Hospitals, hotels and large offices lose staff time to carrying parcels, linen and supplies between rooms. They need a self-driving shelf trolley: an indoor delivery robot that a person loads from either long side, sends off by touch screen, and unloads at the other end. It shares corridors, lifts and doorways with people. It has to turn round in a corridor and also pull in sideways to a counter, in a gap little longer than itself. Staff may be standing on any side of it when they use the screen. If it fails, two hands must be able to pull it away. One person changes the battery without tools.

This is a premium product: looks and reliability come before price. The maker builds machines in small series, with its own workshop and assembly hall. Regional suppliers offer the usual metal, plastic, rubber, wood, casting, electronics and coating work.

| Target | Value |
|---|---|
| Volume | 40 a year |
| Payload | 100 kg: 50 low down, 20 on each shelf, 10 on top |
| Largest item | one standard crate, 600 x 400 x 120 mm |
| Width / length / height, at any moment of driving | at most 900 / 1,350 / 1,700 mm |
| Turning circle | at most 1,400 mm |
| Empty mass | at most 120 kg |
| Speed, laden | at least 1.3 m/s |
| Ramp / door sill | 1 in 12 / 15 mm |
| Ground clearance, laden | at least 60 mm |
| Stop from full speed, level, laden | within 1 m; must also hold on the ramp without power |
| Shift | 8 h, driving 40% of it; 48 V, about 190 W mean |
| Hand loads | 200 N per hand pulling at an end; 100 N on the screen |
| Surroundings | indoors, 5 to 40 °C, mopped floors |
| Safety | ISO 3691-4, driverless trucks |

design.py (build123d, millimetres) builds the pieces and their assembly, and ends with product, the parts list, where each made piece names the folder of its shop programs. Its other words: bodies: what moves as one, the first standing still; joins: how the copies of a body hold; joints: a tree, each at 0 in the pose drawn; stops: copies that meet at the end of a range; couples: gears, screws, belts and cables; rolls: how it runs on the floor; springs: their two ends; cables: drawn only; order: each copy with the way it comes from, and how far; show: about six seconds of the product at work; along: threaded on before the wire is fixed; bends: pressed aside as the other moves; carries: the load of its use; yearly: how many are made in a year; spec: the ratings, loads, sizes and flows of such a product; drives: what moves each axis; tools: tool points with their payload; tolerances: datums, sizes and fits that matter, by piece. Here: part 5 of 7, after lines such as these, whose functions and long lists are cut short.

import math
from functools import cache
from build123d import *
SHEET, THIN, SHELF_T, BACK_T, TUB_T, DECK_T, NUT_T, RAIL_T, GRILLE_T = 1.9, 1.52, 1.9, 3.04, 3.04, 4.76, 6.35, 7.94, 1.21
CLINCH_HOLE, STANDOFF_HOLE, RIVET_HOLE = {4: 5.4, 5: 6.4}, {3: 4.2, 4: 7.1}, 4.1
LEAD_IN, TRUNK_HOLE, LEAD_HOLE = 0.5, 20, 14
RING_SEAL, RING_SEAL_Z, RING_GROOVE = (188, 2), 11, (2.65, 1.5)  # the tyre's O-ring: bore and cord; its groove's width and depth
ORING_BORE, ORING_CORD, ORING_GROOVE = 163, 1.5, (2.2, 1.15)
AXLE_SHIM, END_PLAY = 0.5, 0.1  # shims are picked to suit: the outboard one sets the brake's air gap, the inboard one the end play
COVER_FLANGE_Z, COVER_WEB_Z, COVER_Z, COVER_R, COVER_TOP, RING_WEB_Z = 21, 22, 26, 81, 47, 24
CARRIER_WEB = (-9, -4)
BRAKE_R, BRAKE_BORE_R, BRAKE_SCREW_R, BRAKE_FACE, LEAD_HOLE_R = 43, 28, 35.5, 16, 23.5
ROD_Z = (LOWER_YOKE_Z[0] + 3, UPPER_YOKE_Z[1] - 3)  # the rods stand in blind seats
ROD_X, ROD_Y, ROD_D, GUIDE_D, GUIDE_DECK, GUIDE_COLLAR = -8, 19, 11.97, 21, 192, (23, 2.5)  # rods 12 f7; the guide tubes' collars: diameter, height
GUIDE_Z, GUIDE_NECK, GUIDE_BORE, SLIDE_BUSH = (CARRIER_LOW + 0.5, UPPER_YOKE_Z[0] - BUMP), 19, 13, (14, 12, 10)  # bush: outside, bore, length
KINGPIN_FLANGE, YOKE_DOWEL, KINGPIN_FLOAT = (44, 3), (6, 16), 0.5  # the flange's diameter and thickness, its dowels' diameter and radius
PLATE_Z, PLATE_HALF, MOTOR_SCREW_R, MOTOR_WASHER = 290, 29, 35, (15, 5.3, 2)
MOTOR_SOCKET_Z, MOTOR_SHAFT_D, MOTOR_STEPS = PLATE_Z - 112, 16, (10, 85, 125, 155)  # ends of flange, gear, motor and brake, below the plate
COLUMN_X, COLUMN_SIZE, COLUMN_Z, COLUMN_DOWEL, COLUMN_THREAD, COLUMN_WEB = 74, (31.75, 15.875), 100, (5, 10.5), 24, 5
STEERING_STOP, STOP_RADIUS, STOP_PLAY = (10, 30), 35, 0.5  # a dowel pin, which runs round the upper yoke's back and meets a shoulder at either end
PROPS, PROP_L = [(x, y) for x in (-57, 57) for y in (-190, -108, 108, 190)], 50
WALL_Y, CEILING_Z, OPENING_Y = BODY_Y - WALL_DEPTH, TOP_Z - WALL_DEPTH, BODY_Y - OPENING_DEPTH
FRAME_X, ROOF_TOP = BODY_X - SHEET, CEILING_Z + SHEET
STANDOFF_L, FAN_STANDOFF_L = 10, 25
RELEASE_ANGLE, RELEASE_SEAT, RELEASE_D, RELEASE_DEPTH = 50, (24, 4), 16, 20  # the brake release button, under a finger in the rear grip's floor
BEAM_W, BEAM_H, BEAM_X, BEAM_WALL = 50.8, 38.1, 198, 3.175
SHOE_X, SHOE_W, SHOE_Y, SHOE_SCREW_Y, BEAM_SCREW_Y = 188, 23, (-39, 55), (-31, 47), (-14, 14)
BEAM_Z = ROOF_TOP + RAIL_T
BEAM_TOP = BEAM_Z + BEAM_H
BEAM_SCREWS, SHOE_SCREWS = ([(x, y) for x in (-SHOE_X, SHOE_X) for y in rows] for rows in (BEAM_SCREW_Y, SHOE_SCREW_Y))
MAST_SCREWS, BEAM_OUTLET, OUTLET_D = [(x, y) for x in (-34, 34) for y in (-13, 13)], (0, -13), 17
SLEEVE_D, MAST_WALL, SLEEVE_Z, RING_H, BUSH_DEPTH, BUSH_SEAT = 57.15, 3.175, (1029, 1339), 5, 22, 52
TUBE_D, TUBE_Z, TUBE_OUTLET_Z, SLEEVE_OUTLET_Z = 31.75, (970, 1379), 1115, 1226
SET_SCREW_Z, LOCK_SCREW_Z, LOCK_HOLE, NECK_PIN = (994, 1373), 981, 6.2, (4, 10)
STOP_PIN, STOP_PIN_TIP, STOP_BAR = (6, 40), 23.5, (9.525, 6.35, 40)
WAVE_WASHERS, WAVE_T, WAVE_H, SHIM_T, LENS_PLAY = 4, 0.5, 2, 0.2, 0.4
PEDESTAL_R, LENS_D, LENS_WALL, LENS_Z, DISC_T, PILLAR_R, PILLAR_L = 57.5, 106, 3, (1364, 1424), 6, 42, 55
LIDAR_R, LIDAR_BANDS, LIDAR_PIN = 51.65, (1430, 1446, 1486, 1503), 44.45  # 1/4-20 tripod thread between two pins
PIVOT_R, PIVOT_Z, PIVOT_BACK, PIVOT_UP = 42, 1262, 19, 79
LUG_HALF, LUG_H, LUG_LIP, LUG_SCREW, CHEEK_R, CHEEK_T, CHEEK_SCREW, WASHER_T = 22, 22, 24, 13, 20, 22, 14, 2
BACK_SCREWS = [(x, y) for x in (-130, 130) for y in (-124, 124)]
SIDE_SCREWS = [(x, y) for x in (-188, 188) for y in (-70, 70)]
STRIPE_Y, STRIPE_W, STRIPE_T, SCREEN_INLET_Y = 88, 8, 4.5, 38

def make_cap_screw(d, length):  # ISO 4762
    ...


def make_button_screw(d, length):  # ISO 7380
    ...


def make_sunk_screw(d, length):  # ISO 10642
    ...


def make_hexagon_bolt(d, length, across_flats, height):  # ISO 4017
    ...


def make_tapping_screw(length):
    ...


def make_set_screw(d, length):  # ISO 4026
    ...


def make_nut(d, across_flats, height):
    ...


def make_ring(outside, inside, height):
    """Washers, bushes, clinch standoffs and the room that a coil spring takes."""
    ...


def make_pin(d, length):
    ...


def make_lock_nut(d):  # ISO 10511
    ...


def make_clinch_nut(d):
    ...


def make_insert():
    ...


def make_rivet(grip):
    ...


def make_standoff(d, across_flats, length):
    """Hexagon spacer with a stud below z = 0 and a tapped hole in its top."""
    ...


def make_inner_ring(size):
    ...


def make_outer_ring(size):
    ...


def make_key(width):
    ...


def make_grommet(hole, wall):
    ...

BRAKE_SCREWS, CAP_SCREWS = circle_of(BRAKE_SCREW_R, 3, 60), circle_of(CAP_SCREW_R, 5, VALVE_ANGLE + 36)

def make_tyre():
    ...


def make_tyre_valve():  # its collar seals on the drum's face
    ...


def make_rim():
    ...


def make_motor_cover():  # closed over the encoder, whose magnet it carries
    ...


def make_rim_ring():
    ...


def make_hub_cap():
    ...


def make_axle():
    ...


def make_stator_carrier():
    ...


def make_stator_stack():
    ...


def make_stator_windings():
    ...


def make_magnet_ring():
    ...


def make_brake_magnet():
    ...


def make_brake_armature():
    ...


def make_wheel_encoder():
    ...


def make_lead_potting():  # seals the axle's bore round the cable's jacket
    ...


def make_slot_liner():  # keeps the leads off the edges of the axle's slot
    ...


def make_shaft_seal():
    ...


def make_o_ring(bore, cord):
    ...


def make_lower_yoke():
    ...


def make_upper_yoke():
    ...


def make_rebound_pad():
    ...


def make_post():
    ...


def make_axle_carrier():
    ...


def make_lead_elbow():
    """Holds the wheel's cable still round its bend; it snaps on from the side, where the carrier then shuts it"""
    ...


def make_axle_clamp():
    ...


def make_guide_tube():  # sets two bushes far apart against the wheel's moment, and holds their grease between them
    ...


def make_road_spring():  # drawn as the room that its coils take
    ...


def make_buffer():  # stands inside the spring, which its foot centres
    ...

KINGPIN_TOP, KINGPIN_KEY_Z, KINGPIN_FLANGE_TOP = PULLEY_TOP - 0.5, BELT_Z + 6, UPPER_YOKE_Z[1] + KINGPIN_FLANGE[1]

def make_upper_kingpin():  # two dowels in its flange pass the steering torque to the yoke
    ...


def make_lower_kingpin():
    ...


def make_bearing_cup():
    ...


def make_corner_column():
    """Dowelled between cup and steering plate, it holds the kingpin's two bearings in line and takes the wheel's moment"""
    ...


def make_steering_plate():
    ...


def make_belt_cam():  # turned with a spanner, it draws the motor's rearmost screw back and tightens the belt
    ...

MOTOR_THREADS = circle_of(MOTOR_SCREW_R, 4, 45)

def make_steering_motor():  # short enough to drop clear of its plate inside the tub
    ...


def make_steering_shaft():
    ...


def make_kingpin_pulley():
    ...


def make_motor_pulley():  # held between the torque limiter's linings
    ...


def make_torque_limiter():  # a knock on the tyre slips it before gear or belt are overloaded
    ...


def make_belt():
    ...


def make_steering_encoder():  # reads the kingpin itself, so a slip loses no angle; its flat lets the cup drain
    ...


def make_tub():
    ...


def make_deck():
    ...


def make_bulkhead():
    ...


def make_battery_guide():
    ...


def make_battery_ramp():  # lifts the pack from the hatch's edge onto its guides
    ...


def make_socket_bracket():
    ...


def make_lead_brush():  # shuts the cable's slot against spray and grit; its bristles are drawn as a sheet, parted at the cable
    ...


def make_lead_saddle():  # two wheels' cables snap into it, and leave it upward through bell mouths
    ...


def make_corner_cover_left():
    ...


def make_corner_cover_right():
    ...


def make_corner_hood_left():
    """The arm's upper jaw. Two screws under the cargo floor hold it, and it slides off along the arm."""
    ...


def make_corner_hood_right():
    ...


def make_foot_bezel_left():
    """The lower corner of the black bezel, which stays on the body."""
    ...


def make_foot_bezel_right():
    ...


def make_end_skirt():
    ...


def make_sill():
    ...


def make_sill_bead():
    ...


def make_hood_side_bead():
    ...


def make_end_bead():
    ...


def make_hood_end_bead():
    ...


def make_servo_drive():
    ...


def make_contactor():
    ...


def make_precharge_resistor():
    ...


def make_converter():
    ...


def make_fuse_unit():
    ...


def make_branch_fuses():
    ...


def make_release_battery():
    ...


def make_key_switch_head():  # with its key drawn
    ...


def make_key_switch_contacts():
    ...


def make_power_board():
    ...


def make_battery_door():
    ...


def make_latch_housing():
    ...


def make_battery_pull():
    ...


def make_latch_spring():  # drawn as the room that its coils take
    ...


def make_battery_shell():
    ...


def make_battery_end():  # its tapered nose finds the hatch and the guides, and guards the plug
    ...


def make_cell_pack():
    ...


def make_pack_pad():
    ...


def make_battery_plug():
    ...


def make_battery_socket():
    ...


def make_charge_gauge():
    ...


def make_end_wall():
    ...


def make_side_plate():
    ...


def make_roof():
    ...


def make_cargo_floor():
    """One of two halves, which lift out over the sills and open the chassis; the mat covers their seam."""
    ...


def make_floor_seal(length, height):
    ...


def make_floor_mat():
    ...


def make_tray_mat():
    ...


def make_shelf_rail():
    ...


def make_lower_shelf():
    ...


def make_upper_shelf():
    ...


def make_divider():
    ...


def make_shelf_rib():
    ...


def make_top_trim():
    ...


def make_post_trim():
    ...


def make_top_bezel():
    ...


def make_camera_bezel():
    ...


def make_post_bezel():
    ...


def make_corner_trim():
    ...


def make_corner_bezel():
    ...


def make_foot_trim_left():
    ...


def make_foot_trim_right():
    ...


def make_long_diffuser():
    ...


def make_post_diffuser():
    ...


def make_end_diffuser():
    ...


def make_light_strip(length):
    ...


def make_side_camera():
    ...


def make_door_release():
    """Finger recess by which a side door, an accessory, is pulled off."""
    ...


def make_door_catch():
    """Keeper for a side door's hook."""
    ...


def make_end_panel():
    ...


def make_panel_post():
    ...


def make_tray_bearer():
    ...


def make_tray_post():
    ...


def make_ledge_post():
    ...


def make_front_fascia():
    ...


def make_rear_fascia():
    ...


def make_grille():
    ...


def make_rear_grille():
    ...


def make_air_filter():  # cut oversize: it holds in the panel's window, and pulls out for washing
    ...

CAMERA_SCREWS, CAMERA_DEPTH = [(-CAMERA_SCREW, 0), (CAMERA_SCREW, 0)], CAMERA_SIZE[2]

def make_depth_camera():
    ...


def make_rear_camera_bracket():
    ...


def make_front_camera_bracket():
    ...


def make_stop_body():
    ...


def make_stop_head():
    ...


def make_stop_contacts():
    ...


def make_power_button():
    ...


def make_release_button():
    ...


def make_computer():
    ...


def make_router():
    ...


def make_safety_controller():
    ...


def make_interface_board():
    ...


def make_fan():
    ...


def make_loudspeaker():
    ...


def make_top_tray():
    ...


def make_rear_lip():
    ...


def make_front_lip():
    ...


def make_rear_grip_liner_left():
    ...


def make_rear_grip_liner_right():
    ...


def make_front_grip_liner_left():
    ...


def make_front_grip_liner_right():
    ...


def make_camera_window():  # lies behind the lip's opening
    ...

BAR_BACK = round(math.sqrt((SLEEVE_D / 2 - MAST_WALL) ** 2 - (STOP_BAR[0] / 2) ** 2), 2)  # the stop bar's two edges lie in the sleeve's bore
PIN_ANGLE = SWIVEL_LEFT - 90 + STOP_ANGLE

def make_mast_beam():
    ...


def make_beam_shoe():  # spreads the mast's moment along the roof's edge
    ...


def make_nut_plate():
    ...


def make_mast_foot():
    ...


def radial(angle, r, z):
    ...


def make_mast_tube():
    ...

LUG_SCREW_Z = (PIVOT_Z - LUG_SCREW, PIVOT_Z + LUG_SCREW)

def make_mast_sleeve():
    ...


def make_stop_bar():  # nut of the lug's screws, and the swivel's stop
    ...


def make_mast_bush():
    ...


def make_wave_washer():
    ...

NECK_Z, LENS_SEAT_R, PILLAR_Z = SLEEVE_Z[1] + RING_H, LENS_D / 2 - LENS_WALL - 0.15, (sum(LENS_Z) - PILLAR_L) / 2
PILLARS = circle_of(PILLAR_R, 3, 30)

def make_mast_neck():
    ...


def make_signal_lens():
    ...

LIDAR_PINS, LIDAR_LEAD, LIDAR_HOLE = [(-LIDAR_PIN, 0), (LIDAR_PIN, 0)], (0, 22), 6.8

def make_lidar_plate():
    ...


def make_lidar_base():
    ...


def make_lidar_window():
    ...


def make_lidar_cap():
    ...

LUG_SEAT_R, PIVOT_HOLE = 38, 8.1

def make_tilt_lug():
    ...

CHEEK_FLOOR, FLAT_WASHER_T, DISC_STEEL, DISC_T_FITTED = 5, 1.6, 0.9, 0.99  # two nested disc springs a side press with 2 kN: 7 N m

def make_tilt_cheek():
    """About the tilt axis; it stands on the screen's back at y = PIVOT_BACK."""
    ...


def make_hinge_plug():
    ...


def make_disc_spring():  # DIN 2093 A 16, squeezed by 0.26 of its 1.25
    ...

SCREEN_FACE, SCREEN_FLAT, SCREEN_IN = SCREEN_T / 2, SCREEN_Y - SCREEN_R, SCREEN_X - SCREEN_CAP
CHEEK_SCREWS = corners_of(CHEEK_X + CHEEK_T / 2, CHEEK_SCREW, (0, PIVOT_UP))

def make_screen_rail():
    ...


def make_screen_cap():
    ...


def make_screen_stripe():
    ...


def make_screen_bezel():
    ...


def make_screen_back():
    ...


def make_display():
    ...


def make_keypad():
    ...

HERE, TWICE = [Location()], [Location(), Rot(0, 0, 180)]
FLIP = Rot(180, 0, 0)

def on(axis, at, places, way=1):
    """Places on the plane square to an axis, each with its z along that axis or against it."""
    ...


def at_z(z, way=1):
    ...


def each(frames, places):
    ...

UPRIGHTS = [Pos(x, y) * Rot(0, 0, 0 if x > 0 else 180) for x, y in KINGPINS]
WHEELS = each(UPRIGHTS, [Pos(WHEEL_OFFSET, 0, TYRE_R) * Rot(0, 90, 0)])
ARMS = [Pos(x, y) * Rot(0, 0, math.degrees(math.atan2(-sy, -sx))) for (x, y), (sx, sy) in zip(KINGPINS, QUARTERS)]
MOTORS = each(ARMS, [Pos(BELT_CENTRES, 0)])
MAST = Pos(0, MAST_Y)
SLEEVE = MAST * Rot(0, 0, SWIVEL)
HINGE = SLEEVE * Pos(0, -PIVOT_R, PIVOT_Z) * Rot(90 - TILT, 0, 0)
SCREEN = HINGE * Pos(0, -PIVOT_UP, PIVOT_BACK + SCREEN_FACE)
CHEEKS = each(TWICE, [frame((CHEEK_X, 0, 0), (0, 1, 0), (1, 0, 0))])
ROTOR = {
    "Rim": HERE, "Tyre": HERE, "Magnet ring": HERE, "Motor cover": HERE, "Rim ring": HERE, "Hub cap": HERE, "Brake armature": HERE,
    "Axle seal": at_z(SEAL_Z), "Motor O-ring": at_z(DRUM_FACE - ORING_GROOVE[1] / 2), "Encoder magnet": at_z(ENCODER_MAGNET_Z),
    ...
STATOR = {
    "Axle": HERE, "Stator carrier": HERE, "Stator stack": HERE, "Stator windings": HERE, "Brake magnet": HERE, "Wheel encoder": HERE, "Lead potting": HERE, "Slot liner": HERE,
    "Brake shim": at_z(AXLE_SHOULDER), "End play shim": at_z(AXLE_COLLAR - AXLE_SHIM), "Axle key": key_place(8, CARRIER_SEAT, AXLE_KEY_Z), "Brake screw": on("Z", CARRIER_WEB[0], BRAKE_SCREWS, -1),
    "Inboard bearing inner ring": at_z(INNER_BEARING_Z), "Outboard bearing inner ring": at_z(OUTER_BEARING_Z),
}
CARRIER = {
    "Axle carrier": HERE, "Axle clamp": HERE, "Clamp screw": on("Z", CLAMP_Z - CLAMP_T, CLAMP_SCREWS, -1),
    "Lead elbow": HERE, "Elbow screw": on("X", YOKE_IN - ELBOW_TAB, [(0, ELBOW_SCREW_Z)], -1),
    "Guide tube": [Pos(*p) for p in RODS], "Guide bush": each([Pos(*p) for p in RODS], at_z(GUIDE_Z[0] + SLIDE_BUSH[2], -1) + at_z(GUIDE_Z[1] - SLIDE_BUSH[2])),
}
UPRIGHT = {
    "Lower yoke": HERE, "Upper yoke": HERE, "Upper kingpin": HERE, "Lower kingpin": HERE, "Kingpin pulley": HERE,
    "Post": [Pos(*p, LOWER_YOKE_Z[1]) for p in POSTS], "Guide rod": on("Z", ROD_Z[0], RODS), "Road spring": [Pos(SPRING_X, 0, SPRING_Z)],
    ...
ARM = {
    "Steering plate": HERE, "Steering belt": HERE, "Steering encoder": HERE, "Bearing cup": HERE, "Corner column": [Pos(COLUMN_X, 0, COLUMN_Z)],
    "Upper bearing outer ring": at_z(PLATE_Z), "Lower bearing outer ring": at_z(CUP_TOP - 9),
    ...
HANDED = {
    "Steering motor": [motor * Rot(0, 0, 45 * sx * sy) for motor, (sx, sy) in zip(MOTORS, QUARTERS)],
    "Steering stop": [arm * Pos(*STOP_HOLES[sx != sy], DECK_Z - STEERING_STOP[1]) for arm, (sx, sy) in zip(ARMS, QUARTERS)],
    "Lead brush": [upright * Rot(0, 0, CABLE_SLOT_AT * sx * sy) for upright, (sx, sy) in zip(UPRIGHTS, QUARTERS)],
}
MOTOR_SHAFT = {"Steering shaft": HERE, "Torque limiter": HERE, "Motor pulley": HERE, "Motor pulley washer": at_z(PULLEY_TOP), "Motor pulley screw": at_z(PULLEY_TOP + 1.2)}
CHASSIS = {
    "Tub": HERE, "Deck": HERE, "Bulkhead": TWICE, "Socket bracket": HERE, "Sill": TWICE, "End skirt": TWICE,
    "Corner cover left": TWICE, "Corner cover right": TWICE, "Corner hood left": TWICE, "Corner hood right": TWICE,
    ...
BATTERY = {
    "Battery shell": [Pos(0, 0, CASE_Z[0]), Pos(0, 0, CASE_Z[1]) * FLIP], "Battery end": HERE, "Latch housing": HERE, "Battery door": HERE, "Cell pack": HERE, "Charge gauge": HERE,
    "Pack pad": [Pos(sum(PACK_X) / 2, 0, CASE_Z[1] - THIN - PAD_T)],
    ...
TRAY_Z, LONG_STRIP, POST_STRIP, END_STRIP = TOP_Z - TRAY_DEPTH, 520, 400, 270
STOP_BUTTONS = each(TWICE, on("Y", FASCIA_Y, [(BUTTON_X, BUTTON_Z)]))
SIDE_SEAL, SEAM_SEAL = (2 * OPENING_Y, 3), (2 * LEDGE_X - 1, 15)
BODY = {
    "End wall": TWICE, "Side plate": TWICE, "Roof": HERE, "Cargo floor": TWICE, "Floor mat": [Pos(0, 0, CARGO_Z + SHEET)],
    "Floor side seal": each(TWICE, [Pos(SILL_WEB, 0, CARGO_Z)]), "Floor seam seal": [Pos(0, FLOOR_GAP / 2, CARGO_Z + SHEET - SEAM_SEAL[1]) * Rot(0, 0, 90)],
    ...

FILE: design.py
MAST_PLACES = {
    "Mast beam": HERE, "Mast foot": HERE, "Mast tube": HERE, "Mast neck": HERE, "Lidar plate": HERE, "Lidar base": HERE, "Lidar window": HERE, "Lidar cap": HERE,
    "Beam shoe": [Pos(x, 0, ROOF_TOP) for x in (-SHOE_X, SHOE_X)], "Shoe screw": [Pos(x, y, CEILING_Z - SHEET * (y < 0)) * FLIP for x, y in SHOE_SCREWS],
    "Beam screw": on("Z", BEAM_Z + BEAM_WALL, BEAM_SCREWS), "Mast screw": on("Z", BEAM_TOP + 7, MAST_SCREWS),
    "Foot lock screw": [radial(90, SLEEVE_D / 2 - 0.2, LOCK_SCREW_Z)], "Foot set screw": [radial(90, TUBE_D / 2 + 10, SET_SCREW_Z[0])], "Neck set screw": [radial(90, TUBE_D / 2 + 6, SET_SCREW_Z[1])],
    "Neck pin": [radial(-90, 22 - NECK_PIN[1], SET_SCREW_Z[1])], "Nut plate": at_z(BEAM_TOP - BEAM_WALL - NUT_T), "Cable bush": on("Z", BEAM_Z - 1, [BEAM_OUTLET]),
    "Stop pin": [radial(PIN_ANGLE, STOP_PIN_TIP - STOP_PIN[1], PIVOT_Z)], "Thrust shim": at_z(NECK_Z), "Wave washer": [Pos(0, 0, NECK_Z + SHIM_T + k * WAVE_T) for k in range(WAVE_WASHERS)],
    "Signal lens": at_z(LENS_Z[0]), "Signal lamp ring": at_z(PILLAR_Z),
    "Pillar": on("Z", PILLAR_Z + PILLAR_L, PILLARS, -1), "Pillar screw": on("Z", LENS_Z[0] - DISC_T, PILLARS, -1),
    "Lidar pin": on("Z", LIDAR_BANDS[0] - 7, LIDAR_PINS), "Lidar screw": at_z(PILLAR_Z + PILLAR_L, -1),
}
SLEEVE_PLACES = {
    "Mast sleeve": HERE, "Mast bush": at_z(SLEEVE_Z[0]) + at_z(SLEEVE_Z[1], -1), "Stop bar": [Pos(0, STOP_BAR[1] / 2 - BAR_BACK, PIVOT_Z)],
    "Tilt lug": HERE, "Lug screw": on("Y", -LUG_SEAT_R, [(0, z) for z in LUG_SCREW_Z], -1),
}
DISC_SEAT = CHEEK_FLOOR + FLAT_WASHER_T
HINGE_PLACES = {
    "Tilt cheek": CHEEKS, "Friction washer": each(CHEEKS, at_z(-WASHER_T)), "Hinge plug": each(CHEEKS, at_z(CHEEK_T)),
    "Hinge washer": each(CHEEKS, at_z(CHEEK_FLOOR)), "Disc spring": each(CHEEKS, at_z(DISC_SEAT)) + each(CHEEKS, at_z(DISC_SEAT + DISC_STEEL)),
    "Hinge bolt": each(CHEEKS[:1], at_z(DISC_SEAT + DISC_STEEL + DISC_T_FITTED)), "Hinge nut": each(CHEEKS[1:], at_z(DISC_SEAT + DISC_STEEL + DISC_T_FITTED)),
}
SCREEN_PLACES = {
    "Screen rail": TWICE, "Screen cap": TWICE, "Screen stripe": TWICE, "Screen bezel": HERE, "Screen back": HERE, "Display": HERE, "Keypad": HERE,
    "Screen grommet": on("Z", -SCREEN_FACE, [(0, SCREEN_INLET_Y)], -1),
    "Back screw": on("Z", -SCREEN_FACE, BACK_SCREWS, -1), "Screen cap screw": on("Z", -SCREEN_FACE, SIDE_SCREWS, -1), "Cheek screw": on("Z", BACK_T - SCREEN_FACE, CHEEK_SCREWS),
}
PLACES = {
    name: each(frames, places)
    for frames, pieces in (
        (WHEELS, ROTOR), (WHEELS, STATOR), (UPRIGHTS, CARRIER), (UPRIGHTS, UPRIGHT), (ARMS, ARM), (HERE, HANDED), (MOTORS, MOTOR_SHAFT), (HERE, CHASSIS), (HERE, BATTERY), (HERE, BODY),
        ([MAST], MAST_PLACES), ([SLEEVE], SLEEVE_PLACES), ([HINGE], HINGE_PLACES), ([SCREEN], SCREEN_PLACES), (HERE, {"Battery pull": HERE, "Stop button head": STOP_BUTTONS}),
    )
    for name, places in pieces.items()
}


def placed(piece, name):
    return [place * piece for place in PLACES[name]]


if __name__ == "__main__":
    assembly = Compound(children=[
        *placed(make_rim(), "Rim"),  # Rim
        *placed(make_tyre(), "Tyre"),  # Tyre
        *placed(make_tyre_valve(), "Tyre valve"),  # Tyre valve
        *placed(make_o_ring(*RING_SEAL), "Tyre O-ring"),  # Tyre O-ring
        *placed(make_magnet_ring(), "Magnet ring"),  # Magnet ring
        *placed(make_motor_cover(), "Motor cover"),  # Motor cover
        *placed(make_rim_ring(), "Rim ring"),  # Rim ring
        *placed(make_hub_cap(), "Hub cap"),  # Hub cap
        *placed(make_brake_armature(), "Brake armature"),  # Brake armature
        *placed(make_shaft_seal(), "Axle seal"),  # Axle seal
        *placed(make_o_ring(ORING_BORE, ORING_CORD), "Motor O-ring"),  # Motor O-ring
        *placed(make_pin(6, 3), "Encoder magnet"),  # Encoder magnet
        *placed(make_inner_ring("6005"), "Inboard bearing inner ring"),  # Inboard bearing inner ring
        *placed(make_outer_ring("6005"), "Inboard bearing outer ring"),  # Inboard bearing outer ring
        *placed(make_inner_ring("6004"), "Outboard bearing inner ring"),  # Outboard bearing inner ring
        *placed(make_outer_ring("6004"), "Outboard bearing outer ring"),  # Outboard bearing outer ring
        *placed(make_cap_screw(5, 20), "Rim screw"),  # Rim screw
        *placed(make_sunk_screw(4, 12), "Motor cover screw"),  # Motor cover screw
        *placed(make_cap_screw(4, 35), "Hub cap screw"),  # Hub cap screw
        *placed(make_cap_screw(4, 8), "Armature screw"),  # Armature screw
        *placed(make_axle(), "Axle"),  # Axle
        *placed(make_stator_carrier(), "Stator carrier"),  # Stator carrier
        *placed(make_stator_stack(), "Stator stack"),  # Stator stack
        *placed(make_stator_windings(), "Stator windings"),  # Stator windings
        *placed(make_brake_magnet(), "Brake magnet"),  # Brake magnet
        *placed(make_wheel_encoder(), "Wheel encoder"),  # Wheel encoder
        *placed(make_lead_potting(), "Lead potting"),  # Lead potting
        *placed(make_slot_liner(), "Slot liner"),  # Slot liner
        *placed(make_ring(28, 20, AXLE_SHIM), "Brake shim"),  # Brake shim
        *placed(make_ring(35, 25, AXLE_SHIM), "End play shim"),  # End play shim
        *placed(make_key(8), "Axle key"),  # Axle key
        *placed(make_cap_screw(4, 12), "Brake screw"),  # Brake screw
        *placed(make_axle_carrier(), "Axle carrier"),  # Axle carrier
        *placed(make_axle_clamp(), "Axle clamp"),  # Axle clamp
        *placed(make_cap_screw(6, 30), "Clamp screw"),  # Clamp screw
        *placed(make_lead_elbow(), "Lead elbow"),  # Lead elbow
        *placed(make_button_screw(4, 10), "Elbow screw"),  # Elbow screw
        *placed(make_guide_tube(), "Guide tube"),  # Guide tube
        *placed(make_ring(*SLIDE_BUSH), "Guide bush"),  # Guide bush
        *placed(make_lower_yoke(), "Lower yoke"),  # Lower yoke
        *placed(make_upper_yoke(), "Upper yoke"),  # Upper yoke
        *placed(make_upper_kingpin(), "Upper kingpin"),  # Upper kingpin
        *placed(make_lower_kingpin(), "Lower kingpin"),  # Lower kingpin
        *placed(make_post(), "Post"),  # Post
        *placed(make_kingpin_pulley(), "Kingpin pulley"),  # Kingpin pulley
        *placed(make_pin(ROD_D, ROD_Z[1] - ROD_Z[0]), "Guide rod"),  # Guide rod
        *placed(make_road_spring(), "Road spring"),  # Road spring
        *placed(make_button_screw(5, 25), "Lower post screw"),  # Lower post screw
        *placed(make_button_screw(5, 25), "Upper post screw"),  # Upper post screw
        *placed(make_buffer(), "Bump stop"),  # Bump stop
        *placed(make_rebound_pad(), "Rebound pad"),  # Rebound pad
        *placed(make_pin(YOKE_DOWEL[0], 16), "Yoke dowel"),  # Yoke dowel
        *placed(make_key(6), "Pulley key"),  # Pulley key
        *placed(make_ring(25, 6.4, 1.5), "Kingpin washer"),  # Kingpin washer
        *placed(make_hexagon_bolt(6, 12, 10, 4), "Kingpin screw"),  # Kingpin screw
        *placed(make_inner_ring("6004"), "Upper bearing inner ring"),  # Upper bearing inner ring
        *placed(make_outer_ring("6004"), "Upper bearing outer ring"),  # Upper bearing outer ring
        *placed(make_inner_ring("6002"), "Lower bearing inner ring"),  # Lower bearing inner ring
        *placed(make_outer_ring("6002"), "Lower bearing outer ring"),  # Lower bearing outer ring
        *placed(make_steering_plate(), "Steering plate"),  # Steering plate
        *placed(make_pin(*STEERING_STOP), "Steering stop"),  # Steering stop

        *placed(make_corner_column(), "Corner column"),  # Corner column
        *placed(make_pin(COLUMN_DOWEL[0], 16), "Column foot dowel"),  # Column foot dowel
        *placed(make_pin(COLUMN_DOWEL[0], 16), "Column head dowel"),  # Column head dowel
        *placed(make_button_screw(8, 30), "Column foot screw"),  # Column foot screw
        *placed(make_cap_screw(8, 30), "Column head screw"),  # Column head screw
        *placed(make_belt_cam(), "Belt cam"),  # Belt cam
        *placed(make_cap_screw(5, 25), "Cam screw"),  # Cam screw
        *placed(make_steering_motor(), "Steering motor"),  # Steering motor
        *placed(make_steering_shaft(), "Steering shaft"),  # Steering shaft
        *placed(make_belt(), "Steering belt"),  # Steering belt
        *placed(make_steering_encoder(), "Steering encoder"),  # Steering encoder
        *placed(make_pin(6, 3), "Steering magnet"),  # Steering magnet
        *placed(make_cap_screw(5, 25), "Motor screw"),  # Motor screw
        *placed(make_ring(*MOTOR_WASHER), "Motor washer"),  # Motor washer
        *placed(make_cap_screw(6, 16), "Plate screw"),  # Plate screw
        *placed(make_motor_pulley(), "Motor pulley"),  # Motor pulley
        *placed(make_torque_limiter(), "Torque limiter"),  # Torque limiter
        *placed(make_ring(20, 5.3, 1.2), "Motor pulley washer"),  # Motor pulley washer
        *placed(make_button_screw(5, 12), "Motor pulley screw"),  # Motor pulley screw
        *placed(make_tub(), "Tub"),  # Tub
        *placed(make_deck(), "Deck"),  # Deck
        *placed(make_bulkhead(), "Bulkhead"),  # Bulkhead
        *placed(make_socket_bracket(), "Socket bracket"),  # Socket bracket
        *placed(make_sill(), "Sill"),  # Sill
        *placed(make_end_skirt(), "End skirt"),  # End skirt
        *placed(make_corner_cover_left(), "Corner cover left"),  # Corner cover left
        *placed(make_corner_cover_right(), "Corner cover right"),  # Corner cover right
        *placed(make_lead_brush(), "Lead brush"),  # Lead brush
        *placed(make_lead_saddle(), "Lead saddle"),  # Lead saddle
        *placed(make_corner_hood_left(), "Corner hood left"),  # Corner hood left
        *placed(make_corner_hood_right(), "Corner hood right"),  # Corner hood right
        *placed(make_bearing_cup(), "Bearing cup"),  # Bearing cup
        *placed(make_button_screw(5, 12), "Cup screw"),  # Cup screw
        *placed(make_pin(4, 15), "Floor stud"),  # Floor stud
        *placed(make_insert(), "Cover insert"),  # Cover insert
        *placed(make_button_screw(4, 10), "Cover screw"),  # Cover screw
        *placed(make_button_screw(4, 8), "Hood screw"),  # Hood screw
        *placed(make_clinch_nut(5), "Tub clinch nut"),  # Tub clinch nut
        *placed(make_clinch_nut(5), "End clinch nut"),  # End clinch nut
        *placed(make_clinch_nut(5), "Bulkhead clinch nut"),  # Bulkhead clinch nut
        *placed(make_clinch_nut(4), "Unit clinch nut"),  # Unit clinch nut
        *placed(make_clinch_nut(4), "Socket clinch nut"),  # Socket clinch nut
        *placed(make_rivet(TUB_T + SHEET), "Bulkhead rivet"),  # Bulkhead rivet
        *placed(make_rivet(2 * SHEET), "Bracket rivet"),  # Bracket rivet
        *placed(make_battery_guide(), "Battery guide"),  # Battery guide
        *placed(make_tapping_screw(13), "Guide screw"),  # Guide screw
        *placed(make_battery_ramp(), "Battery ramp"),  # Battery ramp
        *placed(make_battery_socket(), "Battery socket"),  # Battery socket
        *placed(make_button_screw(4, 8), "Socket screw"),  # Socket screw
        *placed(make_fuse_unit(), "Main fuse"),  # Main fuse
        *placed(make_converter(), "Converter"),  # Converter
        *placed(make_branch_fuses(), "Branch fuses"),  # Branch fuses
        *placed(make_release_battery(), "Release battery"),  # Release battery
        *placed(make_key_switch_head(), "Key switch head"),  # Key switch head
        *placed(make_ring(28.6, 22, 5), "Key switch nut"),  # Key switch nut
        *placed(make_key_switch_contacts(), "Key switch contacts"),  # Key switch contacts
        *placed(make_release_button(), "Release button"),  # Release button
        *placed(make_nut(RELEASE_D, 18, 2.5), "Release button nut"),  # Release button nut
        *placed(make_button_screw(4, 8), "Unit screw"),  # Unit screw
        *placed(make_servo_drive(), "Servo drive"),  # Servo drive
        *placed(make_contactor(), "Contactor"),  # Contactor
        *placed(make_precharge_resistor(), "Precharge resistor"),  # Precharge resistor
        *placed(make_lock_nut(4), "Drive nut"),  # Drive nut
        *placed(make_power_board(), "Power board"),  # Power board
        *placed(make_ring(STANDOFF_HOLE[3], 3, STANDOFF_L), "Power board standoff"),  # Power board standoff
        *placed(make_button_screw(3, 6), "Power board screw"),  # Power board screw
        *placed(make_button_screw(5, 12), "Deck screw"),  # Deck screw
        *placed(make_button_screw(5, 16), "Sill screw"),  # Sill screw
        *placed(make_standoff(4, 7, PROP_L), "Floor prop"),  # Floor prop
        *placed(make_sill_bead(), "Sill bead"),  # Sill bead
        *placed(make_end_bead(), "End bead"),  # End bead
        *placed(make_hood_side_bead(), "Hood side bead"),  # Hood side bead
        *placed(make_hood_end_bead(), "Hood end bead"),  # Hood end bead
        *placed(make_battery_shell(), "Battery shell"),  # Battery shell
        *placed(make_battery_end(), "Battery end"),  # Battery end
        *placed(make_latch_housing(), "Latch housing"),  # Latch housing
        *placed(make_battery_door(), "Battery door"),  # Battery door
        *placed(make_battery_pull(), "Battery pull"),  # Battery pull
        *placed(make_cell_pack(), "Cell pack"),  # Cell pack
        *placed(make_charge_gauge(), "Charge gauge"),  # Charge gauge
        *placed(make_pack_pad(), "Pack pad"),  # Pack pad
        *placed(make_tapping_screw(13), "Case screw"),  # Case screw
        *placed(make_battery_plug(), "Battery plug"),  # Battery plug
        *placed(make_tapping_screw(13), "Plug screw"),  # Plug screw
        *placed(make_pin(4, 20), "Door stud"),  # Door stud
        *placed(make_lock_nut(4), "Door nut"),  # Door nut
        *placed(make_latch_spring(), "Latch spring"),  # Latch spring
        *placed(make_end_wall(), "End wall"),  # End wall
        *placed(make_side_plate(), "Side plate"),  # Side plate
        *placed(make_roof(), "Roof"),  # Roof
        *placed(make_cargo_floor(), "Cargo floor"),  # Cargo floor
        *placed(make_floor_mat(), "Floor mat"),  # Floor mat
        *placed(make_floor_seal(*SIDE_SEAL), "Floor side seal"),  # Floor side seal
        *placed(make_floor_seal(*SEAM_SEAL), "Floor seam seal"),  # Floor seam seal
        *placed(make_button_screw(5, 12), "Wall screw"),  # Wall screw
        *placed(make_tapping_screw(13), "Skirt screw"),  # Skirt screw
        *placed(make_grommet(TRUNK_HOLE, SHEET), "Grommet"),  # Grommet
        *placed(make_grommet(LEAD_HOLE, SHEET), "Side grommet"),  # Side grommet
        *placed(make_grommet(LEAD_HOLE, BACK_T), "Screen grommet"),  # Screen grommet
        *placed(make_clinch_nut(5), "Wall clinch nut"),  # Wall clinch nut
        *placed(make_button_screw(5, 8), "Floor end screw"),  # Floor end screw
        *placed(make_button_screw(3, 5), "Floor screw"),  # Floor screw
        *placed(make_rivet(2 * SHEET), "Roof rivet"),  # Roof rivet
        *placed(make_rivet(2 * SHEET), "Side rivet"),  # Side rivet
        *placed(make_shelf_rail(), "Shelf rail"),  # Shelf rail
        *placed(make_button_screw(8, 10), "Rail screw"),  # Rail screw
        *placed(make_lower_shelf(), "Lower shelf"),  # Lower shelf
        *placed(make_upper_shelf(), "Upper shelf"),  # Upper shelf
        *placed(make_divider(), "Divider"),  # Divider
        *placed(make_rivet(SHELF_T + SHEET), "Divider rivet"),  # Divider rivet
        *placed(make_shelf_rib(), "Shelf rib"),  # Shelf rib
        *placed(make_button_screw(8, 10), "Shelf screw"),  # Shelf screw
        *placed(make_top_trim(), "Top trim"),  # Top trim
        *placed(make_post_trim(), "Post trim"),  # Post trim
        *placed(make_top_bezel(), "Top bezel"),  # Top bezel
        *placed(make_camera_bezel(), "Camera bezel"),  # Camera bezel
        *placed(make_post_bezel(), "Post bezel"),  # Post bezel
        *placed(make_corner_trim(), "Corner trim"),  # Corner trim
        *placed(make_corner_bezel(), "Corner bezel"),  # Corner bezel
        *placed(make_foot_bezel_left(), "Foot bezel left"),  # Foot bezel left
        *placed(make_foot_bezel_right(), "Foot bezel right"),  # Foot bezel right
        *placed(make_foot_trim_left(), "Foot trim left"),  # Foot trim left
        *placed(make_foot_trim_right(), "Foot trim right"),  # Foot trim right
        *placed(make_button_screw(3, 6), "Trim screw"),  # Trim screw
        *placed(make_button_screw(3, 8), "Bezel screw"),  # Bezel screw
        *placed(make_tapping_screw(13), "Corner screw"),  # Corner screw
        *placed(make_long_diffuser(), "Long diffuser"),  # Long diffuser
        *placed(make_post_diffuser(), "Post diffuser"),  # Post diffuser
        *placed(make_end_diffuser(), "End diffuser"),  # End diffuser
        *placed(make_light_strip(LONG_STRIP), "Long light strip"),  # Long light strip
        *placed(make_light_strip(POST_STRIP), "Post light strip"),  # Post light strip
        *placed(make_light_strip(END_STRIP), "End light strip"),  # End light strip
        *placed(make_side_camera(), "Side camera"),  # Side camera
        *placed(make_door_release(), "Door release"),  # Door release
        *placed(make_door_catch(), "Door catch"),  # Door catch
        *placed(make_end_panel(), "End panel"),  # End panel
        *placed(make_panel_post(), "Panel post"),  # Panel post
        *placed(make_tapping_screw(13), "Panel screw"),  # Panel screw
        *placed(make_rear_fascia(), "Rear fascia"),  # Rear fascia
        *placed(make_front_fascia(), "Front fascia"),  # Front fascia
        *placed(make_grille(), "Grille"),  # Grille
        *placed(make_rear_grille(), "Rear grille"),  # Rear grille
        *placed(make_air_filter(), "Air filter"),  # Air filter
        *placed(make_depth_camera(), "Floor camera"),  # Floor camera
        *placed(make_depth_camera(), "Front camera"),  # Front camera
        *placed(make_rear_camera_bracket(), "Rear camera bracket"),  # Rear camera bracket
        *placed(make_front_camera_bracket(), "Front camera bracket"),  # Front camera bracket
        *placed(make_button_screw(3, 5), "Camera screw"),  # Camera screw
        *placed(make_rivet(3 * SHEET), "Ear rivet"),  # Ear rivet
        *placed(make_stop_body(), "Stop button body"),  # Stop button body
        *placed(make_stop_head(), "Stop button head"),  # Stop button head
        *placed(make_ring(29, 22, 6), "Stop button nut"),  # Stop button nut
        *placed(make_stop_contacts(), "Stop button contacts"),  # Stop button contacts
        *placed(make_power_button(), "Power button"),  # Power button
        *placed(make_nut(22, 25, 3), "Power button nut"),  # Power button nut
        *placed(make_ring(STANDOFF_HOLE[4], 4, STANDOFF_L), "Unit standoff"),  # Unit standoff
        *placed(make_ring(STANDOFF_HOLE[3], 3, STANDOFF_L), "Board standoff"),  # Board standoff
        *placed(make_ring(STANDOFF_HOLE[4], 4, FAN_STANDOFF_L), "Fan standoff"),  # Fan standoff
        *placed(make_computer(), "Computer"),  # Computer
        *placed(make_router(), "Router"),  # Router
        *placed(make_interface_board(), "Interface board"),  # Interface board
        *placed(make_safety_controller(), "Safety controller"),  # Safety controller
        *placed(make_fan(), "Fan"),  # Fan
        *placed(make_loudspeaker(), "Loudspeaker"),  # Loudspeaker
        *placed(make_button_screw(4, 8), "Computer screw"),  # Computer screw
        *placed(make_button_screw(4, 20), "Fan screw"),  # Fan screw
        *placed(make_button_screw(3, 6), "Board screw"),  # Board screw
        *placed(make_top_tray(), "Top tray"),  # Top tray
        *placed(make_tray_mat(), "Tray mat"),  # Tray mat
        *placed(make_tray_post(), "Tray post"),  # Tray post
        *placed(make_ledge_post(), "Ledge post"),  # Ledge post
        *placed(make_tray_bearer(), "Tray bearer"),  # Tray bearer
        *placed(make_tapping_screw(13), "Tray screw"),  # Tray screw
        *placed(make_rear_lip(), "Rear lip"),  # Rear lip
        *placed(make_front_lip(), "Front lip"),  # Front lip
        *placed(make_camera_window(), "Camera window"),  # Camera window
        *placed(make_rear_grip_liner_left(), "Rear grip liner left"),  # Rear grip liner left
        *placed(make_rear_grip_liner_right(), "Rear grip liner right"),  # Rear grip liner right
        *placed(make_front_grip_liner_left(), "Front grip liner left"),  # Front grip liner left
        *placed(make_front_grip_liner_right(), "Front grip liner right"),  # Front grip liner right
        *placed(make_insert(), "Grip insert"),  # Grip insert
        *placed(make_button_screw(4, 12), "Grip screw"),  # Grip screw
        *placed(make_button_screw(4, 10), "Grip leg screw"),  # Grip leg screw
        *placed(make_mast_beam(), "Mast beam"),  # Mast beam
        *placed(make_mast_foot(), "Mast foot"),  # Mast foot
        *placed(make_mast_tube(), "Mast tube"),  # Mast tube
        *placed(make_mast_neck(), "Mast neck"),  # Mast neck
        *placed(make_lidar_plate(), "Lidar plate"),  # Lidar plate
        *placed(make_lidar_base(), "Lidar base"),  # Lidar base
        *placed(make_lidar_window(), "Lidar window"),  # Lidar window
        *placed(make_lidar_cap(), "Lidar cap"),  # Lidar cap
        *placed(make_beam_shoe(), "Beam shoe"),  # Beam shoe
        *placed(make_button_screw(5, 10), "Shoe screw"),  # Shoe screw
        *placed(make_cap_screw(5, 10), "Beam screw"),  # Beam screw
        *placed(make_cap_screw(5, 20), "Mast screw"),  # Mast screw
        *placed(make_nut_plate(), "Nut plate"),  # Nut plate
        *placed(make_ring(OUTLET_D - 0.1, OUTLET_D - 2, BEAM_WALL + 2), "Cable bush"),  # Cable bush
        *placed(make_set_screw(6, 16), "Foot lock screw"),  # Foot lock screw
        *placed(make_set_screw(6, 10), "Foot set screw"),  # Foot set screw
        *placed(make_set_screw(6, 6), "Neck set screw"),  # Neck set screw
        *placed(make_pin(*NECK_PIN), "Neck pin"),  # Neck pin
        *placed(make_pin(*STOP_PIN), "Stop pin"),  # Stop pin
        *placed(make_stop_bar(), "Stop bar"),  # Stop bar
        *placed(make_ring(45, 32, SHIM_T), "Thrust shim"),  # Thrust shim
        *placed(make_wave_washer(), "Wave washer"),  # Wave washer
        *placed(make_signal_lens(), "Signal lens"),  # Signal lens
        *placed(make_ring(72, 48, 4), "Signal lamp ring"),  # Signal lamp ring
        *placed(make_standoff(4, 7, PILLAR_L), "Pillar"),  # Pillar
        *placed(make_button_screw(4, 16), "Pillar screw"),  # Pillar screw
        *placed(make_pin(4, 12), "Lidar pin"),  # Lidar pin
        *placed(make_cap_screw(6.35, 15.9), "Lidar screw"),  # Lidar screw
        *placed(make_mast_sleeve(), "Mast sleeve"),  # Mast sleeve
        *placed(make_mast_bush(), "Mast bush"),  # Mast bush
        *placed(make_tilt_lug(), "Tilt lug"),  # Tilt lug
        *placed(make_cap_screw(5, 20), "Lug screw"),  # Lug screw
        *placed(make_tilt_cheek(), "Tilt cheek"),  # Tilt cheek
        *placed(make_ring(24, 8.4, WASHER_T), "Friction washer"),  # Friction washer
        *placed(make_ring(16, 8.4, FLAT_WASHER_T), "Hinge washer"),  # Hinge washer
        *placed(make_disc_spring(), "Disc spring"),  # Disc spring
        *placed(make_hinge_plug(), "Hinge plug"),  # Hinge plug
        *placed(make_cap_screw(8, 75), "Hinge bolt"),  # Hinge bolt
        *placed(make_lock_nut(8), "Hinge nut"),  # Hinge nut
        *placed(make_screen_rail(), "Screen rail"),  # Screen rail
        *placed(make_screen_cap(), "Screen cap"),  # Screen cap
        *placed(make_screen_stripe(), "Screen stripe"),  # Screen stripe
        *placed(make_screen_bezel(), "Screen bezel"),  # Screen bezel
        *placed(make_screen_back(), "Screen back"),  # Screen back
        *placed(make_display(), "Display"),  # Display
        *placed(make_keypad(), "Keypad"),  # Keypad
        *placed(make_button_screw(3, 6), "Back screw"),  # Back screw
        *placed(make_tapping_screw(13), "Screen cap screw"),  # Screen cap screw
        *placed(make_button_screw(5, 10), "Cheek screw"),  # Cheek screw
    ])


# ---------------------------------------------------------------- Pieces
ALU, SHEET_ALU, EXTRUDED, CAST_ALU = "aluminium 6061-T6", "aluminium 5052-H32", "aluminium 6063-T6", "aluminium A356"
SHAFT_STEEL, NYLON = "alloy steel 42CrMo4", "PA12"
BLACK, SILVER, PURPLE, CAP_GREY, SCREEN_GREY = "#252528 paint", "#bfc0c8 paint", "#462c96 paint", "#3b3a42 paint", "#333338 paint"
BRIGHT, BLACKENED, DARK, GLASS, OPAL_WHITE = "aluminium", "blackened steel", "#1d1d1f plastic", "#101012 plastic", "#eef0f8 plastic"


def made(material, finish):
    return {"material": material, "finish": finish}


def bought(name, material, finish, grams, **more):
    return {"bought": name, "material": material, "finish": finish, "grams": grams, **more}


def tapped(d, places, start, end, male=False, pitch=None):
    return [{"male": male, "d": d, "pitch": pitch or {3: 0.5, 4: 0.7, 5: 0.8, 6: 1}[d], "from": [*p, start], "to": [*p, end]} for p in places]


def spacer_threads(d, length):
    return tapped(d, [(0, 0)], 0, -1.5 * d, male=True) + tapped(d, [(0, 0)], length, length - 2.5 * d)


BLIND_RIVET = bought("closed-end blind rivet 4 x 9.5, aluminium, grip 3.2 to 5", "aluminium AlMg3.5", BRIGHT, 0.7, set=True)
STEERING_UNIT = "flat brushless servo 48 V 134 W with encoder, holding brake 24 V 10 W and 120:1 planetary gearbox with reinforced output bearing, 44 N m, 70 peak"
LIMITER = "friction torque limiter, set to slip at 60 N m, bore 16, keyway, with flanged timing pulley 8M, 22 teeth, for a 20 mm carbon-cord belt"
DEPTH_CAMERA = bought("stereo depth camera 90 x 25 x 25, two M3 45 apart, USB 5 V 3 W", "aluminium", GLASS, 72, threads=tapped(3, CAMERA_SCREWS, -CAMERA_DEPTH, 5 - CAMERA_DEPTH))
ANGLE_MAGNET = bought("diametrically magnetised disc magnet 6 x 3, NdFeB N35H", "neodymium", "nickel", 0.64)  # its field turns with the shaft, for the encoder on the axis to read
RELEASE_KEY = "panel key switch 22 mm, 2 positions, maintained, key held while on, 1 NO + 1 NC, 24 V 10 A"
RELEASE_SWITCH = "momentary push button, 16 mm hole, closed only while pressed, 1 NO, 24 V 10 A"
PIECES = {
    "Rim": made(CAST_ALU, PURPLE),
    "Tyre": bought("tubeless pneumatic tyre 3.00-8, 344 x 84, 4 ply, 150 kg at 2.5 bar", "rubber", "black rubber", 1150),
    "Tyre valve": bought("screw-in Schrader valve with sealing ring and cap, M6 foot, brass", "brass", "nickel", 12, threads=tapped(6, [(0, 0)], 0, -7, male=True)),
    "Tyre O-ring": {"bought": "ORING 188x2"},
    "Magnet ring": bought("frameless outer-rotor motor magnet ring 160 x 26, 30 poles", "steel", "steel", 570),
    "Motor cover": made(ALU, BRIGHT),
    "Rim ring": made(ALU, PURPLE),
    "Hub cap": made("PC-ABS", CAP_GREY),
    "Brake armature": bought("armature of a permanent-magnet brake, 86 mm, 18 N m", "steel", "steel", 140, threads=tapped(4, BRAKE_SCREWS, COVER_WEB_Z, BRAKE_FACE + 0.3)),
    "Axle seal": bought("rotary shaft seal 25 x 40 x 7, type AS, nbr", "rubber", "black rubber", 11.8),
    "Motor O-ring": {"bought": "ORING 163x1.5"},
    "Encoder magnet": ANGLE_MAGNET,
    "Inboard bearing inner ring": {"bought": "BEARING 6005"},
    "Inboard bearing outer ring": {"bought": "BEARING 6005"},
    "Outboard bearing inner ring": {"bought": "BEARING 6004"},
    "Outboard bearing outer ring": {"bought": "BEARING 6004"},
    "Rim screw": {"bought": "ISO4762 M5x20"},
    "Motor cover screw": {"bought": "ISO10642 M4x12"},
    "Hub cap screw": {"bought": "ISO4762 M4x35"},
    "Armature screw": {"bought": "ISO4762 M4x8"},
    "Axle": made("alloy steel 42CrMo4", "steel"),
    "Stator carrier": made(ALU, BRIGHT),
    "Stator stack": bought("frameless outer-rotor motor stator 146 x 26, 27 slots, 48 V, 15 N m, 45 peak, with Hall sensors and thermistor", "electrical steel", "steel", 1050),
    "Stator windings": bought("frameless outer-rotor motor stator 146 x 26, 27 slots, 48 V, 15 N m, 45 peak, with Hall sensors and thermistor", "copper", "copper", 520),
    "Brake magnet": bought("power-off permanent-magnet brake 86 mm, 24 V 16 W, 18 N m", "steel", "zinc steel", 420, threads=tapped(4, BRAKE_SCREWS, CARRIER_WEB[1], CARRIER_WEB[1] + 8)),
    "Wheel encoder": bought("magnetic absolute encoder 14 bit, 5 V, potted", "PA6", DARK, 8),
    "Lead potting": bought("neutral-cure silicone potting compound", "silicone", DARK, 1),
    "Slot liner": bought("nylon grommet strip 7 x 0.6, cut to length", "PA6", DARK, 0.2),
    "Brake shim": bought("shim ring 20 x 28 x 0.5, steel, DIN 988", "steel", "steel", 1.2),
    "End play shim": bought("shim ring 25 x 35 x 0.5, steel, DIN 988", "steel", "steel", 1.9),
    "Axle key": bought("parallel key DIN6885 A 8 x 7 x 16, steel C45", "steel C45", "steel", 6.3),
    "Brake screw": {"bought": "ISO4762 M4x12"},
    "Axle carrier": made(ALU, BRIGHT),
    "Axle clamp": made(ALU, BRIGHT),
    "Clamp screw": {"bought": "ISO4762 M6x30"},
    "Lead elbow": made(NYLON, DARK),
    "Elbow screw": {"bought": "ISO7380 M4x10"},
    "Guide tube": made(ALU, "#1d1d1f anodised aluminium"),
    "Guide bush": bought("wrapped composite bush 12 x 14 x 10, acetal lining with grease pockets", "mild steel strip with sintered bronze and acetal lining", "tin-plated steel", 3),
    "Lower yoke": made(ALU, BRIGHT),
    "Upper yoke": made(ALU, BRIGHT),
    "Upper kingpin": made(SHAFT_STEEL, "steel"),
    "Lower kingpin": made(SHAFT_STEEL, "steel"),
    "Post": made(ALU, BRIGHT),
    "Kingpin pulley": bought("timing pulley 8M for carbon-cord belts, 22 teeth, 20 mm belt, bore 20, keyway, hard-anodised 7075", "aluminium", BRIGHT, 115),
    "Guide rod": bought("hardened, ground and hard-chromed shaft 12 f7 x 155", "hardened shaft steel", "ground steel", 138),
    "Road spring": made("spring steel", BLACKENED),
    "Lower post screw": {"bought": "ISO7380 M5x25"},
    "Upper post screw": {"bought": "ISO7380 M5x25"},
    "Bump stop": bought("polyurethane bump stop 20 x 60 with centring foot and M6 stud", "rubber", "black rubber", 30, threads=tapped(6, [(0, 0)], 0, 10, male=True)),
    "Rebound pad": made("rubber", "black rubber"),
    "Yoke dowel": {"bought": "ISO2338 6x16"},
    "Pulley key": bought("parallel key DIN6885 A 6 x 6 x 25, steel C45", "steel C45", "steel", 6.7),
    "Kingpin washer": bought("large or penny washer M6, 25 x 1.5, zinc steel", "mild steel", "zinc steel", 5.4),
    "Kingpin screw": {"bought": "ISO4017 M6x12"},
    "Upper bearing inner ring": {"bought": "BEARING 6004"},
    "Upper bearing outer ring": {"bought": "BEARING 6004"},
    "Lower bearing inner ring": {"bought": "BEARING 6002"},
    "Lower bearing outer ring": {"bought": "BEARING 6002"},
    "Steering plate": made(ALU, BRIGHT),
    "Steering stop": bought("hardened dowel pin 10 m6 x 30, steel, ISO 8734", "hardened steel, 60 HRC", "ground steel", 18.5),
    "Corner column": made(ALU, BRIGHT),
    "Column foot dowel": {"bought": "ISO2338 5x16"},
    "Column head dowel": {"bought": "ISO2338 5x16"},
    "Column foot screw": {"bought": "ISO7380 M8x30"},
    "Column head screw": {"bought": "ISO4762 M8x30"},
    "Belt cam": made("stainless steel 304", "stainless steel"),
    "Cam screw": {"bought": "ISO4762 M5x25"},
    "Steering motor": bought(STEERING_UNIT, "steel", "black paint", 1640, threads=tapped(5, MOTOR_THREADS, PLATE_Z, PLATE_Z - MOTOR_STEPS[0])),
    "Steering shaft": bought(STEERING_UNIT, "steel", "steel", 135, threads=tapped(5, [(0, 0)], KINGPIN_TOP, KINGPIN_TOP - 14)),
    "Steering belt": bought("polyurethane timing belt with carbon cords, 8 mm pitch, 20 wide, endless, 456 long, 57 teeth, 2.5 kN working pull", "rubber", "black rubber", 43, flexible=True),
    "Steering encoder": bought("magnetic absolute encoder 14 bit, 5 V, potted, 12 mm", "PA6", DARK, 4),
    "Steering magnet": ANGLE_MAGNET,
    "Motor screw": {"bought": "ISO4762 M5x25"},
    "Motor washer": bought("heavy washer M5, 5.3 x 15 x 2, DIN 7349, hardened steel 300 HV", "hardened steel", "zinc steel", 2.4),
    "Plate screw": {"bought": "ISO4762 M6x16"},
    "Motor pulley": bought(LIMITER, "aluminium", BRIGHT, 75),
    "Torque limiter": bought(LIMITER, "steel", "steel", 290),
    "Motor pulley washer": bought("large or penny washer M5, 20 x 1.2, zinc steel", "mild steel", "zinc steel", 2.75),
    "Motor pulley screw": {"bought": "ISO7380 M5x12"},
    "Tub": made(SHEET_ALU, BLACK),
    "Deck": made(ALU, BRIGHT),
    "Bulkhead": made(SHEET_ALU, BRIGHT),
    "Socket bracket": made(SHEET_ALU, BRIGHT),
    "Sill": made(EXTRUDED, BLACK),
    "End skirt": made(NYLON, BLACK),
    "Corner cover left": made(NYLON, BLACK),
    "Corner cover right": made(NYLON, BLACK),
    "Lead brush": bought("flexible brush seal for cable slots, two rows of nylon bristles, self-adhesive", "PA6", DARK, 4, flexible=True),
    "Lead saddle": made(NYLON, DARK),
    "Corner hood left": made(NYLON, BLACK),
    "Corner hood right": made(NYLON, BLACK),
    "Bearing cup": made(ALU, BRIGHT),
    "Cup screw": {"bought": "ISO7380 M5x12"},
    "Floor stud": {"bought": "STUD M4x15", "finish": BLACK},
    "Cover insert": {"bought": "INSERT M4x8"},
    "Cover screw": {"bought": "ISO7380 M4x10"},
    "Hood screw": {"bought": "ISO7380 M4x8"},
    "Tub clinch nut": {"bought": "CLINCH M5"},
    "End clinch nut": {"bought": "CLINCH M5"},
    "Bulkhead clinch nut": {"bought": "CLINCH M5"},
    "Unit clinch nut": {"bought": "CLINCH M4"},
    "Socket clinch nut": {"bought": "CLINCH M4"},
    "Bulkhead rivet": BLIND_RIVET,
    "Bracket rivet": BLIND_RIVET,
    "Battery guide": made(NYLON, DARK),
    "Guide screw": {"bought": "TAPPING 3.5x13"},
    "Battery ramp": made(NYLON, DARK),
    "Battery socket": bought("floating blind-mating battery socket, 2 x 60 A and 4 signal contacts", "PBT", DARK, 35),
    "Socket screw": {"bought": "ISO7380 M4x8"},
    "Main fuse": bought("fuse holder with 50 A 58 V main fuse and 15 A tap", "PA6", DARK, 140),
    "Converter": bought("DC-DC converter 48 V to 24 V, 300 W, with remote on and off", "aluminium", "black paint", 420),
    "Branch fuses": bought("fuse block with five blade fuses 32 V: 7.5, 5, 5, 2 and 1 A", "PA6", DARK, 95),
    "Release battery": bought("lithium-ion back-up battery 24 V 1.1 Ah, 5 A, with charger, protection board and thermistor", "ABS", DARK, 230),
    "Key switch head": bought(RELEASE_KEY, "zinc", "chrome", 36, threads=tapped(22, [(0, 0)], -12, -2, male=True, pitch=1.5)),
    "Key switch nut": bought(RELEASE_KEY, "pa6", DARK, 2.5, threads=tapped(22, [(0, 0)], 0, 5, pitch=1.5)),
    "Key switch contacts": bought(RELEASE_KEY, "pa6", "grey plastic", 31),
    "Release button": bought(RELEASE_SWITCH, "stainless steel", "stainless steel", 14, threads=tapped(RELEASE_D, [(0, 0)], -12, -0.5, male=True, pitch=1)),
    "Release button nut": bought(RELEASE_SWITCH, "brass", "nickel", 1.7, threads=tapped(RELEASE_D, [(0, 0)], 0, 2.5, pitch=1)),
    "Unit screw": {"bought": "ISO7380 M4x8"},
    "Servo drive": bought("two-channel brushless servo drive 48 V, 2 x 20 A peak, CAN, safe torque off, separate 24 V input for logic, sensors and two brake outputs, brake release input", "aluminium", "black paint", 380),
    "Contactor": bought("sealed DC contactor 100 A, coil 24 V 2 W, mirror contact", "PA6", DARK, 190),
    "Precharge resistor": bought("aluminium-housed resistor 47 ohm 50 W", "aluminium", BRIGHT, 32),
    "Drive nut": {"bought": "ISO10511 M4"},
    "Power board": made("FR4", "green plastic"),
    "Power board standoff": {"bought": "STANDOFF M3x10"},
    "Power board screw": {"bought": "ISO7380 M3x6"},
    "Deck screw": {"bought": "ISO7380 M5x12"},
    "Sill screw": {"bought": "ISO7380 M5x16"},
    "Floor prop": bought("male-female hexagon standoff M4 x 50 + 6, 7 across flats, brass", "brass", "nickel", 17, threads=spacer_threads(4, PROP_L)),
    "Sill bead": made(EXTRUDED, SILVER),
    "End bead": made(EXTRUDED, SILVER),
    "Hood side bead": made(EXTRUDED, SILVER),
    "Hood end bead": made(EXTRUDED, SILVER),
    "Battery shell": made(SHEET_ALU, BRIGHT),
    "Battery end": made(NYLON, DARK),
    "Latch housing": made(NYLON, DARK),
    "Battery door": made(SHEET_ALU, BLACK),
    "Battery pull": made(NYLON, PURPLE),
    "Cell pack": bought("lithium-ion pack 13S11P, 48 V 55 Ah, 21700 cells standing in two layers, with protection board, thermistors and CAN", "PVC", "blue plastic", 11400),
    "Charge gauge": bought("battery gauge with six LEDs, 48 V", "PC", "white plastic", 10),
    "Pack pad": made("foam", DARK),
    "Case screw": {"bought": "TAPPING 3.5x13"},
    "Battery plug": bought("blind-mating battery plug, 2 x 60 A and 4 signal contacts", "PBT", DARK, 30),
    "Plug screw": {"bought": "TAPPING 3.5x13"},
    "Door stud": {"bought": "STUD M4x20", "finish": BLACK},
    "Door nut": {"bought": "ISO10511 M4"},  # self-locking, as it bears on nylon

    "Latch spring": made("spring steel", "steel"),
    "End wall": made(SHEET_ALU, BLACK),
    "Side plate": made(SHEET_ALU, BLACK),
    "Roof": made(SHEET_ALU, BLACK),
    "Cargo floor": made(SHEET_ALU, BLACK),
    "Floor mat": made("rubber", "black rubber"),
    "Floor side seal": bought("closed-cell EPDM foam strip 3 x 3, self-adhesive, cut to length", "foam", DARK, 1),
    "Floor seam seal": bought("closed-cell EPDM foam strip 3 x 15, self-adhesive, cut to length", "foam", DARK, 2.3),
    "Wall screw": {"bought": "ISO7380 M5x12"},
    "Skirt screw": {"bought": "TAPPING 3.5x13"},
    "Grommet": bought("rubber grommet for a 20 mm hole, 20 x 16, 2 mm panel", "rubber", "black rubber", 2, flexible=True),
    "Side grommet": bought("rubber grommet for a 14 mm hole, 14 x 10, 2 mm panel", "rubber", "black rubber", 1.2, flexible=True),
    "Screen grommet": bought("rubber grommet for a 14 mm hole, 14 x 10, 3 mm panel", "rubber", "black rubber", 1.2, flexible=True),
    "Wall clinch nut": {"bought": "CLINCH M5"},
    "Floor end screw": {"bought": "ISO7380 M5x8"},
    "Floor screw": {"bought": "ISO7380 M3x5"},
    "Roof rivet": BLIND_RIVET,
    "Side rivet": BLIND_RIVET,
    "Shelf rail": made(ALU, BRIGHT),
    "Rail screw": {"bought": "ISO7380 M8x10"},
    "Lower shelf": made(SHEET_ALU, BLACK),
    "Upper shelf": made(SHEET_ALU, BLACK),
    "Divider": made(SHEET_ALU, BLACK),
    "Divider rivet": {**BLIND_RIVET, "finish": BLACK},
    "Shelf rib": made(EXTRUDED, BLACK),
    "Shelf screw": {"bought": "ISO7380 M8x10"},
    "Top trim": made(EXTRUDED, SILVER),
    "Post trim": made(EXTRUDED, SILVER),
    "Top bezel": made(EXTRUDED, BLACK),
    "Camera bezel": made(EXTRUDED, BLACK),
    "Post bezel": made(EXTRUDED, BLACK),
    "Corner trim": made(NYLON, SILVER),
    "Corner bezel": made(NYLON, BLACK),
    "Foot bezel left": made(NYLON, BLACK),
    "Foot bezel right": made(NYLON, BLACK),
    "Foot trim left": made(NYLON, SILVER),
    "Foot trim right": made(NYLON, SILVER),
    "Trim screw": {"bought": "ISO7380 M3x6"},
    "Bezel screw": {"bought": "ISO7380 M3x8"},
    "Corner screw": {"bought": "TAPPING 3.5x13"},
    "Long diffuser": made("acrylic", OPAL_WHITE),
    "Post diffuser": made("acrylic", OPAL_WHITE),
    "End diffuser": made("acrylic", OPAL_WHITE),
    "Long light strip": bought("addressable RGB LED strip 24 V 10 W/m, adhesive", "polyimide", "white plastic", 18),
    "Post light strip": bought("addressable RGB LED strip 24 V 10 W/m, adhesive", "polyimide", "white plastic", 14),
    "End light strip": bought("addressable RGB LED strip 24 V 10 W/m, adhesive", "polyimide", "white plastic", 10),
    "Side camera": bought("stereo camera module, USB 5 V 2 W", "ABS", GLASS, 35),
    "Door release": made(NYLON, PURPLE),
    "Door catch": made(NYLON, DARK),
    "End panel": made("ABS", BLACK),
    "Panel post": made(NYLON, DARK),
    "Panel screw": {"bought": "TAPPING 3.5x13", "finish": BLACKENED},
    "Rear fascia": made(SHEET_ALU, BLACK),
    "Front fascia": made(SHEET_ALU, BLACK),
    "Grille": made(SHEET_ALU, BLACK),
    "Rear grille": made(SHEET_ALU, BLACK),
    "Air filter": made("foam", "#0c0c0d plastic"),
    "Floor camera": DEPTH_CAMERA,
    "Rear camera bracket": made(SHEET_ALU, BRIGHT),
    "Front camera bracket": made(SHEET_ALU, BRIGHT),
    "Camera screw": {"bought": "ISO7380 M3x5"},
